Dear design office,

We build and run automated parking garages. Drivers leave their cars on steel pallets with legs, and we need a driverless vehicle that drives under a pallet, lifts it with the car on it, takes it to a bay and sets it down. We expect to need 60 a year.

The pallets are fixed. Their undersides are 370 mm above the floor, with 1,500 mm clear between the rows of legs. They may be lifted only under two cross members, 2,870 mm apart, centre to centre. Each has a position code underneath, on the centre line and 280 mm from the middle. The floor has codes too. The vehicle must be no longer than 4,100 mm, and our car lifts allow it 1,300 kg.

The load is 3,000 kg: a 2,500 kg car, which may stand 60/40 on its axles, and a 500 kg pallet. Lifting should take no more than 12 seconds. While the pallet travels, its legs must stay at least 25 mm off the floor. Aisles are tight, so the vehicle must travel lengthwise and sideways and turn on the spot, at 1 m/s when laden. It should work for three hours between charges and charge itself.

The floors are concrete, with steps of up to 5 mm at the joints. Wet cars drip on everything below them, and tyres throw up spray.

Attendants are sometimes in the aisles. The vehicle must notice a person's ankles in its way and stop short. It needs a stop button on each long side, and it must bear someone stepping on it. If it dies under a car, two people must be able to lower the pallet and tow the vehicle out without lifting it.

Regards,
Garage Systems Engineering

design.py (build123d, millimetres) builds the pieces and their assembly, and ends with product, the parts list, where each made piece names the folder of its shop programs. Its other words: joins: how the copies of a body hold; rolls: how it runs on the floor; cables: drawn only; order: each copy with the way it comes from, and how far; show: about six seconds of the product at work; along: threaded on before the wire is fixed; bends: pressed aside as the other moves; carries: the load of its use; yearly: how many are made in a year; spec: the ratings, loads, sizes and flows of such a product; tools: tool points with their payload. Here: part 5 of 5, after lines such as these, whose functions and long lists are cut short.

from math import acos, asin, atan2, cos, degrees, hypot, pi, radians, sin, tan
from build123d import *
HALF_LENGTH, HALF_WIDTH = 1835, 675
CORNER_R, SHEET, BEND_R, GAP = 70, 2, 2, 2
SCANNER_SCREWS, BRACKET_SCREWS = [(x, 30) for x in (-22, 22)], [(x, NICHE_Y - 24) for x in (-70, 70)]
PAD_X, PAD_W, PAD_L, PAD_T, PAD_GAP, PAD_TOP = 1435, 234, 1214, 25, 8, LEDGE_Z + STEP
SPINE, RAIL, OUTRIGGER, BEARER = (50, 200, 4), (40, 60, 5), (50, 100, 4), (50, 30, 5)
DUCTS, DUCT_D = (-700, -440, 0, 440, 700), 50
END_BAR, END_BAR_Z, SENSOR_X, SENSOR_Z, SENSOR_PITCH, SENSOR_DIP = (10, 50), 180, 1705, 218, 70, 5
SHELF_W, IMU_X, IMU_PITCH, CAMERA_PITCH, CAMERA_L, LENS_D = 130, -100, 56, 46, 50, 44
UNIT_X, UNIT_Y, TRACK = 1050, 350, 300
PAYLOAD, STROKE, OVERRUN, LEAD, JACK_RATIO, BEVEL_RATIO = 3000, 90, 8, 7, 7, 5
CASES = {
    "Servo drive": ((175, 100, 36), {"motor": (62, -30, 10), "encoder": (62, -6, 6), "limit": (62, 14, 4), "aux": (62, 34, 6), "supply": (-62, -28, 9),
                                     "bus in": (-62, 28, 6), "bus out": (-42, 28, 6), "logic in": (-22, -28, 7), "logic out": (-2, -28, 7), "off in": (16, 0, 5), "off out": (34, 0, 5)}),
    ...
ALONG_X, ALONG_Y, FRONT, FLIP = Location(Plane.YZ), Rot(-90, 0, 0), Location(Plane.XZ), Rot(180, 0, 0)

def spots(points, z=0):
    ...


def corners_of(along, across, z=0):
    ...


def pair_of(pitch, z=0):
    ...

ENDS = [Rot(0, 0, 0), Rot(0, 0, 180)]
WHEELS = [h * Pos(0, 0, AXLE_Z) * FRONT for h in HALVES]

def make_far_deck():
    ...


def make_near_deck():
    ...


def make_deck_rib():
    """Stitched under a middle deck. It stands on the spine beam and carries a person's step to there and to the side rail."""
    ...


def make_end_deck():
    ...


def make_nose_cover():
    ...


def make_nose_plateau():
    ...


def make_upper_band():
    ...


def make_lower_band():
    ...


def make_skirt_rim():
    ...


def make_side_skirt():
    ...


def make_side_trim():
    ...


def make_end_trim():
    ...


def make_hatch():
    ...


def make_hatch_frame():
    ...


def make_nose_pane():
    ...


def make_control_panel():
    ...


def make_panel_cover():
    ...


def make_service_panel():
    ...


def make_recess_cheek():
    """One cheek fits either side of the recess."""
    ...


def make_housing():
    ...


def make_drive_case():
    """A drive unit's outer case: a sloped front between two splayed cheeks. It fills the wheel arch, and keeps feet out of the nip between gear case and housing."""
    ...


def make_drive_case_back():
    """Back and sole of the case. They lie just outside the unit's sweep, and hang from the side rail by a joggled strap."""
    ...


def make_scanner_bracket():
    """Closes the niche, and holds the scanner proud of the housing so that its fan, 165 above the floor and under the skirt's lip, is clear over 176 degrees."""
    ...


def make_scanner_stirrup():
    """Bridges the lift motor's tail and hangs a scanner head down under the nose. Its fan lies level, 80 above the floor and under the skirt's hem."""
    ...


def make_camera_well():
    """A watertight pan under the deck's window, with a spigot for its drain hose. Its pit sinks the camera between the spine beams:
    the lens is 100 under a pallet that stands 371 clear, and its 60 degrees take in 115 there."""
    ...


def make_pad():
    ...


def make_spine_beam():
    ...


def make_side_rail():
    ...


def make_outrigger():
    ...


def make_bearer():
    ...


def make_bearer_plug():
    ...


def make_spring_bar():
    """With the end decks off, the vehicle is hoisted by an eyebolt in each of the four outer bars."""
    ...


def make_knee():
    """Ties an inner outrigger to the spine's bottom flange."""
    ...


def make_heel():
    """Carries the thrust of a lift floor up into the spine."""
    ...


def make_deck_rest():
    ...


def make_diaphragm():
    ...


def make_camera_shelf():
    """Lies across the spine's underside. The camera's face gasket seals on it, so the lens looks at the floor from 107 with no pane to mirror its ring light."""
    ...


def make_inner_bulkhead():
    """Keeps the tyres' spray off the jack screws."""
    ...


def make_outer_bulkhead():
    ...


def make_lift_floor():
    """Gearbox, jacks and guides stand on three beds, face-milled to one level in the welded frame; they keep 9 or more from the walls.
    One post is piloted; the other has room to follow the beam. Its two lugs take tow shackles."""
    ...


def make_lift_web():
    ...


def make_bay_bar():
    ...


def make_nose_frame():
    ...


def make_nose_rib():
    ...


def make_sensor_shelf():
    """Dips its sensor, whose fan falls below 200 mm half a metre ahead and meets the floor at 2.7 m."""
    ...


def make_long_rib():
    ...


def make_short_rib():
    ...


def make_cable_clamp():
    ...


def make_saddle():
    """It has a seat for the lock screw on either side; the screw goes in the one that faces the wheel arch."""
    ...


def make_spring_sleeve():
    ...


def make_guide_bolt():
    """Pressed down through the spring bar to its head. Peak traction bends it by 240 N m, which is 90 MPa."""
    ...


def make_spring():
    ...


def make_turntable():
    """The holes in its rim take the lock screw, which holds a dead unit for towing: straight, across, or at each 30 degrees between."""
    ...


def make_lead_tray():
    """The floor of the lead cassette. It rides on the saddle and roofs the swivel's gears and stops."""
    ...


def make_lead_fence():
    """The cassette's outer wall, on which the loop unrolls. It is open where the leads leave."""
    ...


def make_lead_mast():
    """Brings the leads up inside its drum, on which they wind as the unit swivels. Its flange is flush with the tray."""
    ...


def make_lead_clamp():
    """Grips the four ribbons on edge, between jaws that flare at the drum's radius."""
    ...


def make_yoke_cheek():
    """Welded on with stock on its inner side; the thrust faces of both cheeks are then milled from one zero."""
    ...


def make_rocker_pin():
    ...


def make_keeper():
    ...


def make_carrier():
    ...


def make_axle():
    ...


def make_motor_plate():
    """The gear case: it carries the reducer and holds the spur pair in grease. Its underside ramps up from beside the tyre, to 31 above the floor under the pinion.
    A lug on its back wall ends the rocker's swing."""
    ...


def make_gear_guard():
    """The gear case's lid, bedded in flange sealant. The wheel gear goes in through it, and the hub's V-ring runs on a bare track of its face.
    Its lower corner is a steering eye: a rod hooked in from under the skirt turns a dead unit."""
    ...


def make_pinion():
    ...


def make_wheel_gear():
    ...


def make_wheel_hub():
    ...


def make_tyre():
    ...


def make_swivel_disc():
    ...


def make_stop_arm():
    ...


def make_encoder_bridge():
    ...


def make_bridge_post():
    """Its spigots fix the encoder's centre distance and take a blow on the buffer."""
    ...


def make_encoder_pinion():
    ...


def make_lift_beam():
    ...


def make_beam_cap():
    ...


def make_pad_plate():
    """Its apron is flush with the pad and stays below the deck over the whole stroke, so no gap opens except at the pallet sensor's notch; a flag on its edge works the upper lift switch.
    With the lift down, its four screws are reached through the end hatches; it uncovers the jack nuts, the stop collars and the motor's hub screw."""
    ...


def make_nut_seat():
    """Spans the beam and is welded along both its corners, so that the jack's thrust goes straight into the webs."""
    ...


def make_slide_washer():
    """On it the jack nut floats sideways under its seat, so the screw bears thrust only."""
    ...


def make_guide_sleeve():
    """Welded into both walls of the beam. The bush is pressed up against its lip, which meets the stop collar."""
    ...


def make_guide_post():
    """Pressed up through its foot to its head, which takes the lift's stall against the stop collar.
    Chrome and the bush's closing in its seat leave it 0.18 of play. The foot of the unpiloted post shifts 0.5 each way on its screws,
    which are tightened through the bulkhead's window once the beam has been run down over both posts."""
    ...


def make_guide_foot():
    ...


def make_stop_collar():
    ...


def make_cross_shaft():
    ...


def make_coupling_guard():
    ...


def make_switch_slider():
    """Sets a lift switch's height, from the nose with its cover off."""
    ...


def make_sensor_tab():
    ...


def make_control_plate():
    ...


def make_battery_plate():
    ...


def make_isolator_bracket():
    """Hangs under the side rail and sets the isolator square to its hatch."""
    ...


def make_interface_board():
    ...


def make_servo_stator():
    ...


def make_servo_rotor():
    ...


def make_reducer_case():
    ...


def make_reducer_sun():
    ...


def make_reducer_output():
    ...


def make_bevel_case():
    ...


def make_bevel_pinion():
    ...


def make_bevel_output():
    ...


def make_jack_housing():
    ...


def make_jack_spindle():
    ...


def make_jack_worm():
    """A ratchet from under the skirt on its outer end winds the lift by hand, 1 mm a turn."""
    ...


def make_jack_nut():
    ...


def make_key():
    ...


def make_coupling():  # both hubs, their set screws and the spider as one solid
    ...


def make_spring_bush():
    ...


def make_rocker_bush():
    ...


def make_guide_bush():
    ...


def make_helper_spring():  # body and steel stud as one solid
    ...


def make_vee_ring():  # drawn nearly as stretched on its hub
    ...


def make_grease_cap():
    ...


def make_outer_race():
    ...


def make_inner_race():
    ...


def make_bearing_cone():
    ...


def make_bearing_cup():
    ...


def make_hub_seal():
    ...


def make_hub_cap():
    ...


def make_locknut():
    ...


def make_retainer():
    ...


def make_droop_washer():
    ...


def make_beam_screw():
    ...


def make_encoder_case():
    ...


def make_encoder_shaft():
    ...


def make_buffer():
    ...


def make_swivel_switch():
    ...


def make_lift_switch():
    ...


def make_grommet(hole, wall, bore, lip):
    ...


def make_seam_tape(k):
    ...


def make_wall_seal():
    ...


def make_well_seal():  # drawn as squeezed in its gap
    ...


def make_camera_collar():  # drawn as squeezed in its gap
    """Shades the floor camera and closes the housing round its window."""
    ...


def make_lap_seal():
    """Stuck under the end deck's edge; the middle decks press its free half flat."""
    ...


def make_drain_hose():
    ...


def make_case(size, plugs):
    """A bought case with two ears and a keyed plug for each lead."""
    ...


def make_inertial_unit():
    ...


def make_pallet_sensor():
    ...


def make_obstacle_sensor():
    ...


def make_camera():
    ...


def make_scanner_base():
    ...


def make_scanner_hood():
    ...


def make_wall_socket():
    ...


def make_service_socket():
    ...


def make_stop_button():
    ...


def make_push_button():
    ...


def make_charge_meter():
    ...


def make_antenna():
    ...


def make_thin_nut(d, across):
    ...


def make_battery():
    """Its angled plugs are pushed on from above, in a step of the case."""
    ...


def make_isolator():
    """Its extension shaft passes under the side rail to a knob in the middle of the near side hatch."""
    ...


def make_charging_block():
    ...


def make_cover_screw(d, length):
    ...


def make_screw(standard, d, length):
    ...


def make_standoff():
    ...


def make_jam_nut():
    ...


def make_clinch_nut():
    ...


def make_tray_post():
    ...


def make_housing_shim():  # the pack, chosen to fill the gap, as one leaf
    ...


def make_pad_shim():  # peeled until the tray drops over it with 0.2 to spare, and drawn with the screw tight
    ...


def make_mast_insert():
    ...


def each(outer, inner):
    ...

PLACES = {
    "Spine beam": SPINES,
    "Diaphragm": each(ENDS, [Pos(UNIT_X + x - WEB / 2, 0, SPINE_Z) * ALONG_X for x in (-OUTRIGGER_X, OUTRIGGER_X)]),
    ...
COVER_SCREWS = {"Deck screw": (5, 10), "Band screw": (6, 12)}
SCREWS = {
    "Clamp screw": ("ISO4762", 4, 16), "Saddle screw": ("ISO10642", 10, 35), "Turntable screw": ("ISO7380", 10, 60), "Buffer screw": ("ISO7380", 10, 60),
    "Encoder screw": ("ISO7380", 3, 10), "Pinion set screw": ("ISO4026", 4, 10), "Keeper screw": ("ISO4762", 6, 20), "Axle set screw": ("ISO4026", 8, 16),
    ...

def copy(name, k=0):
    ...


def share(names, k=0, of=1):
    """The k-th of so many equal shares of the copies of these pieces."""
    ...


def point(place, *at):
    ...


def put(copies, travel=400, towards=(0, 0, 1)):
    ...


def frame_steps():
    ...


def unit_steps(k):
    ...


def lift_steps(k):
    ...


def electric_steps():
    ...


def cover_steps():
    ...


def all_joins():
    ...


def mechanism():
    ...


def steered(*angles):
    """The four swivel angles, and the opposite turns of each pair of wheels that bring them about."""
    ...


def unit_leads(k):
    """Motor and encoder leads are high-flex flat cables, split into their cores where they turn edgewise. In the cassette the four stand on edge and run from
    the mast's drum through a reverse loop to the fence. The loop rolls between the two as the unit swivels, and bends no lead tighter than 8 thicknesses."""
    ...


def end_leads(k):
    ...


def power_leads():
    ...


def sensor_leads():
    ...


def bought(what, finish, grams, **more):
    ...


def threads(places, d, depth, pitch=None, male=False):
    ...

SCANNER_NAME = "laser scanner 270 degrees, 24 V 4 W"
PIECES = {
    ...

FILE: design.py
    "Lead grommet": bought("membrane cable grommet for a 20 mm hole in a 2 mm wall", "black rubber", 2, material="rubber EPDM"),
    "Long seam tape": bought("self-adhesive EPDM foam tape 15 x 3, 0.93 m", "black rubber", 7, material="foam"),
    "Short seam tape": bought("self-adhesive EPDM foam tape 15 x 3, 0.37 m", "black rubber", 3, material="foam"),
    "Well seal": bought("self-adhesive EPDM foam tape 12 x 3, 0.75 m", "black rubber", 4, material="foam"),
    "Wall seal": bought("self-adhesive EPDM foam tape 20 x 8, 0.48 m", "black rubber", 12, material="foam"),
    "Camera collar": bought("self-adhesive EPDM foam strip 20 x 35, 0.4 m", "black rubber", 35, material="foam"),
    "Lap seal": bought("self-adhesive EPDM lip strip 30 x 3, 1.15 m", "black rubber", 120, material="rubber EPDM"),
    "Drain hose": bought("EPDM hose 8 x 12, 0.17 m", "black rubber", 13, material="rubber EPDM"),
    "Battery": bought("LiFePO4 battery pack 51.2 V 150 Ah, 300 A peak, with protection board, thermistors and touch-proof angled plugs", "dark grey paint", 80000),
    "Servo drive": bought("servo drive 48 V, 20 A rated, 60 A peak, 24 V logic and brake supply, CAN, safe torque off, brake output with forced release", "#30343a paint", 800),
    "Distributor": bought("fused power distributor 80 V, five outlets of 30 A and a busbar tap", "black plastic", 550),
    "Contactor": bought("DC contactor 80 V 250 A with mirror contact, coil 24 V 6 W", "black plastic", 450),
    "Main fuse": bought("fuse 80 V 250 A in covered holder", "black plastic", 200),
    "Charge fuse": bought("fuse 80 V 100 A in covered holder", "black plastic", 200),
    "Brake chopper": bought("brake chopper with 0.6 ohm resistor, switching at 60 V, 100 A for 2 s", "aluminium", 1300),
    "Terminal block": bought("fused 24 V terminal block, 20 A, two inputs with decoupling diodes", "grey plastic", 220),
    "Isolator": bought("rotary battery isolator switch 60 V 300 A, with extension shaft and knob", "red plastic", 400),
    "Control fuse": bought("fuse 80 V 15 A in covered holder", "black plastic", 60),
    "Precharge unit": bought("precharge relay with 22 ohm resistor, coil 24 V", "aluminium", 150),
    "Converter": bought("DC converter 48 V to 24 V, 15 A, with undervoltage cut-off", "aluminium", 700),
    "Computer": bought("fanless navigation computer with radio, 24 V 25 W", "aluminium", 1500),
    "Motion controller": bought("motion controller, two CAN lines, 24 V 6 W", "grey paint", 600),
    "Safety controller": bought("two-channel safety controller, 24 V 5 W", "yellow plastic", 450),
    "Charging block": bought("charging collector, two sprung contacts, sealed studs, 60 V 100 A", "black plastic", 1500),
    "Camera": bought("code-reading camera with ring light and face gasket, IP67, 24 V 3 W", "dark grey paint", 220, threads=threads(corners_of(CAMERA_PITCH, CAMERA_PITCH), 4, 13)),
    "Inertial unit": bought("inertial measuring unit, 24 V 1 W", "orange paint", 90),
    "Obstacle sensor": bought("infrared area obstacle sensor, two monitored outputs, 24 V 3 W", "black plastic", 200, threads=threads(each([FLIP], pair_of(SENSOR_PITCH)), 4, 9)),
    "Scanner base": bought(SCANNER_NAME, "aluminium", 180, threads=threads(each(spots(SCANNER_SCREWS), [FLIP]), 4, 10)),
    "Scanner hood": bought(SCANNER_NAME, "black plastic", 70),
    "Wall socket": bought("M12 bulkhead socket, M16x1.5, with angled plug", "black plastic", 45, threads=threads([Pos()], 16, 20, 1.5, True)),
    "Service socket": bought("M12 power socket, four poles, 16 A, M16x1.5, with cap", "black plastic", 35, threads=threads([Pos()], 16, 12, 1.5, True)),
    "Socket nut": bought("panel nut M16x1.5", "brass", 6, threads=threads([Pos(0, 0, 4)], 16, 4, 1.5)),
    "Stop button": bought("emergency stop button 22 mm, two break contacts, 24 V 3 A", "#c8402c plastic", 60, threads=threads([Pos()], 22, 14, 1, True)),
    "Stop button nut": bought("panel nut M22x1", "brass", 9, threads=threads([Pos(0, 0, 4)], 22, 4, 1)),
    "Push button": bought("lit push button 16 mm, 24 V 1 A", "#c62f35 plastic", 15, threads=threads([Pos()], 16, 12, 1, True)),
    "Push button nut": bought("panel nut M16x1", "brass", 5, threads=threads([Pos(0, 0, 4)], 16, 4, 1)),
    "Charge meter": bought("battery charge meter 48 x 24, 24 V, CAN", "black plastic", 40),
    "Antenna": bought("stub antenna 2.4 and 5 GHz, M12x1", "black plastic", 25, threads=threads([Pos()], 12, 12, 1, True)),
    "Antenna nut": bought("panel nut M12x1", "brass", 4, threads=threads([Pos(0, 0, 4)], 12, 4, 1)),
    "Side trim": bought("self-adhesive EPDM half-round trim 12 x 7, 2.07 m", "black rubber", 170, material="rubber EPDM"),
    "End trim": bought("self-adhesive EPDM half-round trim 12 x 7, 2.53 m", "black rubber", 210, material="rubber EPDM"),
}
SPIN = round(degrees(atan2(UNIT_X, UNIT_Y)))


def copies(name, piece):
    return [place * piece for place in PLACES[name]]


def screws(name):
    return copies(name, make_screw(*SCREWS[name]))


if __name__ == "__main__":
    assembly = Compound(children=[
        *copies("Spine beam", make_spine_beam()),  # Spine beam
        *copies("Diaphragm", make_diaphragm()),  # Diaphragm
        *copies("Camera shelf", make_camera_shelf()),  # Camera shelf
        *copies("Outrigger", make_outrigger()),  # Outrigger
        *copies("Spring bar", make_spring_bar()),  # Spring bar
        *copies("Side rail", make_side_rail()),  # Side rail
        *copies("Bearer", make_bearer()),  # Bearer
        *copies("Bearer plug", make_bearer_plug()),  # Bearer plug
        *copies("Inner bulkhead", make_inner_bulkhead()),  # Inner bulkhead
        *copies("Outer bulkhead", make_outer_bulkhead()),  # Outer bulkhead
        *copies("Lift floor", make_lift_floor()),  # Lift floor
        *copies("Lift web", make_lift_web()),  # Lift web
        *copies("Knee", make_knee()),  # Knee
        *copies("Heel", make_heel()),  # Heel
        *copies("Deck rest", make_deck_rest()),  # Deck rest
        *copies("Seam rest", make_deck_rest()),  # Seam rest
        *copies("Bay bar", make_bay_bar()),  # Bay bar
        *copies("Nose rib", make_nose_rib()),  # Nose rib
        *copies("Nose frame", make_nose_frame()),  # Nose frame
        *copies("Sensor shelf", make_sensor_shelf()),  # Sensor shelf
        *copies("Arch rib", make_long_rib()),  # Arch rib
        *copies("Bay rib", make_long_rib()),  # Bay rib
        *copies("Short rib", make_short_rib()),  # Short rib
        *copies("Grommet", make_grommet(DUCT_D, SPINE[2], DUCT_D - 8, 3)),  # Grommet
        *copies("Cable clamp", make_cable_clamp()),  # Cable clamp
        *screws("Clamp screw"),  # Clamp screw
        *copies("Saddle", make_saddle()),  # Saddle
        *copies("Spring sleeve", make_spring_sleeve()),  # Spring sleeve
        *copies("Spring bush", make_spring_bush()),  # Spring bush
        *copies("Spring", make_spring()),  # Spring
        *copies("Helper spring", make_helper_spring()),  # Helper spring
        *copies("Guide bolt", make_guide_bolt()),  # Guide bolt
        *copies("Droop washer", make_droop_washer()),  # Droop washer
        *screws("Droop screw"),  # Droop screw
        *copies("Slewing outer ring", make_outer_race()),  # Slewing outer ring
        *copies("Slewing inner ring", make_inner_race()),  # Slewing inner ring
        *screws("Saddle screw"),  # Saddle screw
        *copies("Turntable", make_turntable()),  # Turntable
        *copies("Yoke cheek", make_yoke_cheek()),  # Yoke cheek
        *copies("Swivel disc", make_swivel_disc()),  # Swivel disc
        *copies("Stop arm", make_stop_arm()),  # Stop arm
        *screws("Turntable screw"),  # Turntable screw
        *copies("Lead mast", make_lead_mast()),  # Lead mast
        *screws("Mast screw"),  # Mast screw
        *copies("Mast insert", make_mast_insert()),  # Mast insert
        *copies("Tray post", make_tray_post()),  # Tray post
        *copies("Lead tray", make_lead_tray()),  # Lead tray
        *copies("Lead fence", make_lead_fence()),  # Lead fence
        *copies("Tray nut", make_clinch_nut()),  # Tray nut
        *screws("Tray screw"),  # Tray screw
        *copies("Lead clamp", make_lead_clamp()),  # Lead clamp
        *screws("Lead clamp screw"),  # Lead clamp screw
        *copies("Exit clamp", make_lead_clamp()),  # Exit clamp
        *screws("Exit clamp screw"),  # Exit clamp screw
        *screws("Lock screw"),  # Lock screw
        *copies("Jam nut", make_jam_nut()),  # Jam nut
        *copies("Bridge post", make_bridge_post()),  # Bridge post
        *copies("Encoder bridge", make_encoder_bridge()),  # Encoder bridge
        *copies("Buffer", make_buffer()),  # Buffer
        *screws("Buffer screw"),  # Buffer screw
        *copies("Swivel switch", make_swivel_switch()),  # Swivel switch
        *copies("Encoder case", make_encoder_case()),  # Encoder case
        *copies("Encoder shaft", make_encoder_shaft()),  # Encoder shaft
        *screws("Encoder screw"),  # Encoder screw
        *copies("Encoder pinion", make_encoder_pinion()),  # Encoder pinion
        *screws("Pinion set screw"),  # Pinion set screw
        *copies("Rocker pin", make_rocker_pin()),  # Rocker pin
        *copies("Keeper", make_keeper()),  # Keeper
        *screws("Keeper screw"),  # Keeper screw
        *copies("Carrier", make_carrier()),  # Carrier
        *copies("Rocker bush", make_rocker_bush()),  # Rocker bush
        *copies("Axle", make_axle()),  # Axle
        *screws("Axle set screw"),  # Axle set screw
        *copies("Motor plate", make_motor_plate()),  # Motor plate
        *screws("Carrier screw"),  # Carrier screw
        *copies("Reducer case", make_reducer_case()),  # Reducer case
        *copies("Reducer sun", make_reducer_sun()),  # Reducer sun
        *copies("Reducer output", make_reducer_output()),  # Reducer output
        *screws("Reducer screw"),  # Reducer screw
        *copies("Servo stator", make_servo_stator()),  # Servo stator
        *copies("Servo rotor", make_servo_rotor()),  # Servo rotor
        *screws("Hub screw"),  # Hub screw
        *screws("Servo screw"),  # Servo screw
        *copies("Gear guard", make_gear_guard()),  # Gear guard
        *screws("Guard screw"),  # Guard screw
        *copies("Grease cap", make_grease_cap()),  # Grease cap
        *copies("Pinion", make_pinion()),  # Pinion
        *copies("Retainer", make_retainer()),  # Retainer
        *screws("Retainer screw"),  # Retainer screw
        *copies("Wheel hub", make_wheel_hub()),  # Wheel hub
        *copies("Tyre", make_tyre()),  # Tyre
        *copies("V-ring", make_vee_ring()),  # V-ring
        *copies("Wheel gear", make_wheel_gear()),  # Wheel gear
        *screws("Gear screw"),  # Gear screw
        *copies("Bearing cone", make_bearing_cone()),  # Bearing cone
        *copies("Bearing cup", make_bearing_cup()),  # Bearing cup
        *copies("Hub seal", make_hub_seal()),  # Hub seal
        *copies("Locknut", make_locknut()),  # Locknut
        *copies("Hub cap", make_hub_cap()),  # Hub cap
        *copies("Bevel gearbox", make_bevel_case()),  # Bevel gearbox
        *copies("Bevel pinion", make_bevel_pinion()),  # Bevel pinion
        *copies("Bevel output", make_bevel_output()),  # Bevel output
        *screws("Gearbox screw"),  # Gearbox screw
        *copies("Cross shaft", make_cross_shaft()),  # Cross shaft
        *copies("Key", make_key()),  # Key
        *copies("Coupling", make_coupling()),  # Coupling
        *copies("Coupling guard", make_coupling_guard()),  # Coupling guard
        *screws("Coupling guard screw"),  # Coupling guard screw
        *copies("Jack housing", make_jack_housing()),  # Jack housing
        *copies("Jack spindle", make_jack_spindle()),  # Jack spindle
        *copies("Jack worm", make_jack_worm()),  # Jack worm
        *copies("Jack nut", make_jack_nut()),  # Jack nut
        *screws("Jack foot screw"),  # Jack foot screw
        *copies("Guide foot", make_guide_foot()),  # Guide foot
        *copies("Guide post", make_guide_post()),  # Guide post
        *screws("Guide foot screw"),  # Guide foot screw
        *copies("Stop collar", make_stop_collar()),  # Stop collar
        *screws("Collar screw"),  # Collar screw
        *copies("Lift beam", make_lift_beam()),  # Lift beam
        *copies("Beam cap", make_beam_cap()),  # Beam cap
        *copies("Pad plate", make_pad_plate()),  # Pad plate
        *screws("Pad screw"),  # Pad screw
        *copies("Pad shim", make_pad_shim()),  # Pad shim
        *copies("Pad", make_pad()),  # Pad
        *copies("Slide washer", make_slide_washer()),  # Slide washer
        *copies("Nut seat", make_nut_seat()),  # Nut seat
        *copies("Beam screw", make_beam_screw()),  # Beam screw
        *copies("Guide sleeve", make_guide_sleeve()),  # Guide sleeve
        *copies("Guide bush", make_guide_bush()),  # Guide bush
        *copies("Sensor tab", make_sensor_tab()),  # Sensor tab
        *copies("Pallet sensor", make_pallet_sensor()),  # Pallet sensor
        *screws("Pallet sensor screw"),  # Pallet sensor screw
        *copies("Switch slider", make_switch_slider()),  # Switch slider
        *screws("Slider screw"),  # Slider screw
        *copies("Lift switch", make_lift_switch()),  # Lift switch
        *copies("Control plate", make_control_plate()),  # Control plate
        *copies("Battery plate", make_battery_plate()),  # Battery plate
        *screws("Plate screw"),  # Plate screw
        *copies("Battery", make_battery()),  # Battery
        *screws("Battery screw"),  # Battery screw
        *copies("Isolator", make_isolator()),  # Isolator
        *screws("Isolator screw"),  # Isolator screw
        *copies("Isolator bracket", make_isolator_bracket()),  # Isolator bracket
        *screws("Isolator bracket screw"),  # Isolator bracket screw
        *copies("Servo drive", make_case(*CASES["Servo drive"])),  # Servo drive
        *copies("Distributor", make_case(*CASES["Distributor"])),  # Distributor
        *copies("Contactor", make_case(*CASES["Contactor"])),  # Contactor
        *copies("Main fuse", make_case(*CASES["Main fuse"])),  # Main fuse
        *copies("Charge fuse", make_case(*CASES["Charge fuse"])),  # Charge fuse
        *copies("Brake chopper", make_case(*CASES["Brake chopper"])),  # Brake chopper
        *copies("Terminal block", make_case(*CASES["Terminal block"])),  # Terminal block
        *copies("Control fuse", make_case(*CASES["Control fuse"])),  # Control fuse
        *copies("Precharge unit", make_case(*CASES["Precharge unit"])),  # Precharge unit
        *copies("Converter", make_case(*CASES["Converter"])),  # Converter
        *copies("Computer", make_case(*CASES["Computer"])),  # Computer
        *copies("Motion controller", make_case(*CASES["Motion controller"])),  # Motion controller
        *copies("Safety controller", make_case(*CASES["Safety controller"])),  # Safety controller
        *screws("Case screw"),  # Case screw
        *copies("Interface board", make_interface_board()),  # Interface board
        *copies("Standoff", make_standoff()),  # Standoff
        *screws("Board screw"),  # Board screw
        *copies("Charging block", make_charging_block()),  # Charging block
        *screws("Charging block screw"),  # Charging block screw
        *copies("Camera", make_camera()),  # Camera
        *screws("Camera screw"),  # Camera screw
        *copies("Camera well", make_camera_well()),  # Camera well
        *screws("Well screw"),  # Well screw
        *copies("Well seal", make_well_seal()),  # Well seal
        *copies("Drain hose", make_drain_hose()),  # Drain hose
        *copies("Inertial unit", make_inertial_unit()),  # Inertial unit
        *copies("Obstacle sensor", make_obstacle_sensor()),  # Obstacle sensor
        *screws("Sensor screw"),  # Sensor screw
        *copies("Scanner bracket", make_scanner_bracket()),  # Scanner bracket
        *screws("Bracket screw"),  # Bracket screw
        *copies("Scanner stirrup", make_scanner_stirrup()),  # Scanner stirrup
        *screws("Stirrup screw"),  # Stirrup screw
        *copies("Scanner base", make_scanner_base()),  # Scanner base
        *copies("Scanner hood", make_scanner_hood()),  # Scanner hood
        *screws("Scanner screw"),  # Scanner screw
        *copies("Wall socket", make_wall_socket()),  # Wall socket
        *copies("Service socket", make_service_socket()),  # Service socket
        *copies("Socket nut", make_thin_nut(16, 20)),  # Socket nut
        *copies("Housing", make_housing()),  # Housing
        *screws("Housing screw"),  # Housing screw
        *copies("Housing shim", make_housing_shim()),  # Housing shim
        *screws("Floor screw"),  # Floor screw
        *copies("Camera collar", make_camera_collar()),  # Camera collar
        *copies("Lead grommet", make_grommet(20, SHEET, 7, 1.5)),  # Lead grommet
        *copies("Wall seal", make_wall_seal()),  # Wall seal

        *copies("Drive case", make_drive_case()),  # Drive case
        *copies("Drive case back", make_drive_case_back()),  # Drive case back
        *screws("Drive case screw"),  # Drive case screw
        *copies("Near skirt", make_side_skirt()),  # Near skirt
        *copies("Far skirt", make_side_skirt()),  # Far skirt
        *screws("Skirt screw"),  # Skirt screw
        *copies("Upper band", make_upper_band()),  # Upper band
        *copies("Lower band", make_lower_band()),  # Lower band
        *copies("Skirt rim", make_skirt_rim()),  # Skirt rim
        *copies("Band screw", make_cover_screw(*COVER_SCREWS["Band screw"])),  # Band screw
        *copies("Nose pane", make_nose_pane()),  # Nose pane
        *copies("Hatch frame", make_hatch_frame()),  # Hatch frame
        *copies("Hatch", make_hatch()),  # Hatch
        *screws("Hatch screw"),  # Hatch screw
        *copies("Recess cheek", make_recess_cheek()),  # Recess cheek
        *copies("Control panel", make_control_panel()),  # Control panel
        *copies("Service panel", make_service_panel()),  # Service panel
        *screws("Panel screw"),  # Panel screw
        *copies("Panel cover", make_panel_cover()),  # Panel cover
        *screws("Panel cover screw"),  # Panel cover screw
        *copies("Stop button", make_stop_button()),  # Stop button
        *copies("Stop button nut", make_thin_nut(22, 27)),  # Stop button nut
        *copies("Push button", make_push_button()),  # Push button
        *copies("Push button nut", make_thin_nut(16, 19)),  # Push button nut
        *copies("Charge meter", make_charge_meter()),  # Charge meter
        *copies("Near deck", make_near_deck()),  # Near deck
        *copies("Far deck", make_far_deck()),  # Far deck
        *copies("Deck rib", make_deck_rib()),  # Deck rib
        *copies("End deck", make_end_deck()),  # End deck
        *copies("Long seam tape", make_seam_tape(0)),  # Long seam tape
        *copies("Short seam tape", make_seam_tape(1)),  # Short seam tape
        *copies("Lap seal", make_lap_seal()),  # Lap seal
        *copies("Nose cover", make_nose_cover()),  # Nose cover
        *copies("Nose plateau", make_nose_plateau()),  # Nose plateau
        *copies("Deck screw", make_cover_screw(*COVER_SCREWS["Deck screw"])),  # Deck screw
        *copies("Antenna", make_antenna()),  # Antenna
        *copies("Antenna nut", make_thin_nut(12, 17)),  # Antenna nut
        *copies("Side trim", make_side_trim()),  # Side trim
        *copies("End trim", make_end_trim()),  # End trim
    ])

product = {
    "name": "Pallet-lifting car parking AGV",
    "yearly": 60,
    "pieces": PIECES,
    **mechanism(),
    "joins": all_joins(),
    "rolls": {"along": [1, 0, 0], "wheels": [[f"wheel {k + 1}", copy("Tyre", k)] for k in range(len(WHEELS))]},
    "tools": [{"on": copy("Pad", k), "at": point(end, PAD_X, 0, PAD_TOP), "payload_kg": PAYLOAD / 2} for k, end in enumerate(ENDS)],
    "carries": [{"on": share("Pad"), "newtons": round(PAYLOAD * 9.81)}],
    "bends": [[name, copy("Spring bar", 2 * (k // 4) + k % 2)] for k, name in enumerate(share("Helper spring"))],
    # 48 V rail: battery, 150 A steady and 300 A peak, by 50 mm2 leads through fuse, isolator and main contactor to two distributors;
    #   from each a slow 30 A fuse and a 2 x 4 mm2 lead to each of five servo drives, 20 A steady and 60 A peak.
    #   The motion controller keeps the sum of their currents within the battery's. A 15 A fuse behind the isolator feeds converter and precharge unit.
    #   The precharge unit bridges the contactor and fills only the drives' capacitors, some 20 mF, in 2 s.
    #   Above 60 V the brake chopper on the first distributor burns what the battery refuses: a laden stop is 3.2 kJ.
    # Charging, 57 V 80 A: charging block, second contactor, charge fuse, isolator, main fuse, battery. The block is dead until the safety controller,
    #   asked by the board, closes that contactor. The vehicle docks sideways, so that the floor contact passes between its drive units.
    # 24 V rail: converter, 15 A, to the terminal block. It feeds computer, motion controller, safety controller and interface board with their sensors
    #   and coils (4 A), and by two grey 4 x 1.5 mm2 chains the ten drives' logic (2 A), brakes (5 A), encoders and switches (0.5 A), which stay live in a stop.
    # Rescue: an outside 24 V pack on the service socket feeds the terminal block, which wakes the controls for charging. Its two hold-to-run buttons
    #   open the wheel brakes or the lift brakes by the chains' other two cores and the drives' forced release. The lifts are wound down first,
    #   which leaves the pallet on its legs. A hooked rod in a steering eye then turns each unit the way it is to go (42 N m, 170 N),
    #   and its lock screw is run into the turntable from beside the drive case. So locked, the vehicle rolls lengthwise or sideways under 0.25 kN.
    # Ten motors: each has its drive, by an orange lead (phases, 3 x 2.5 mm2, and 24 V brake, 2 x 0.5 mm2) and a green one (encoder), both screened.
    # Swivel encoders (violet), swivel and lift switches (black): inputs of the nearest drive. Pallet sensors, push buttons, meter: interface board.
    # Cameras, inertial unit, antenna: computer. Battery data, and the drives by two violet CAN chains: motion controller.
    # Both stop buttons, four scanners, obstacle sensors: safety controller. A nose scanner guards the lane at ankle height, from under the skirt
    #   to 1.1 m past the longest overhang of pallet or car; a stop from top speed takes 0.15 s to begin and then 0.72 m.
    #   On a trip the drives ramp down at 1.1 m/s2, which is their rated torque and keeps all wheels loaded sideways too;
    #   after 1.2 s the safety controller drops both torque-off channels by its two yellow chains, and the brakes close at rest.
    #   A stop button also opens the main contactor. Both contactors' mirror contacts return in their coil leads.
    # Cable ties, edge strips in the plates' windows and the plugs on the interface board are left out
    "cables": [*(c for k in range(4) for c in unit_leads(k)), *end_leads(0), *end_leads(1), *power_leads(), *sensor_leads()],
    "order": [*frame_steps(), *(s for k in range(4) for s in unit_steps(k)), put(share("Cable clamp"), 40), put(share("Clamp screw"), 40),
              *lift_steps(0), *lift_steps(1), *electric_steps(), *cover_steps()],
    "show": [{"move": {"roll": 900}, "seconds": 1.4}, {"move": {"lift 1": STROKE, "lift 2": STROKE}, "seconds": 1.4}, {"move": {"roll": 0}, "seconds": 1.4},
             {"move": steered(90, 90, 90, 90), "seconds": 1}, {"move": steered(SPIN, 180 - SPIN, SPIN, 180 - SPIN), "seconds": 0.5},
             {"move": {"lift 1": 0, "lift 2": 0, **steered(0, 0, 0, 0)}, "seconds": 1.4}],
    "spec": {"size": [2 * HALF_LENGTH, 2 * HALF_WIDTH, 350], "grams": 1000000, "volts": 48},
}
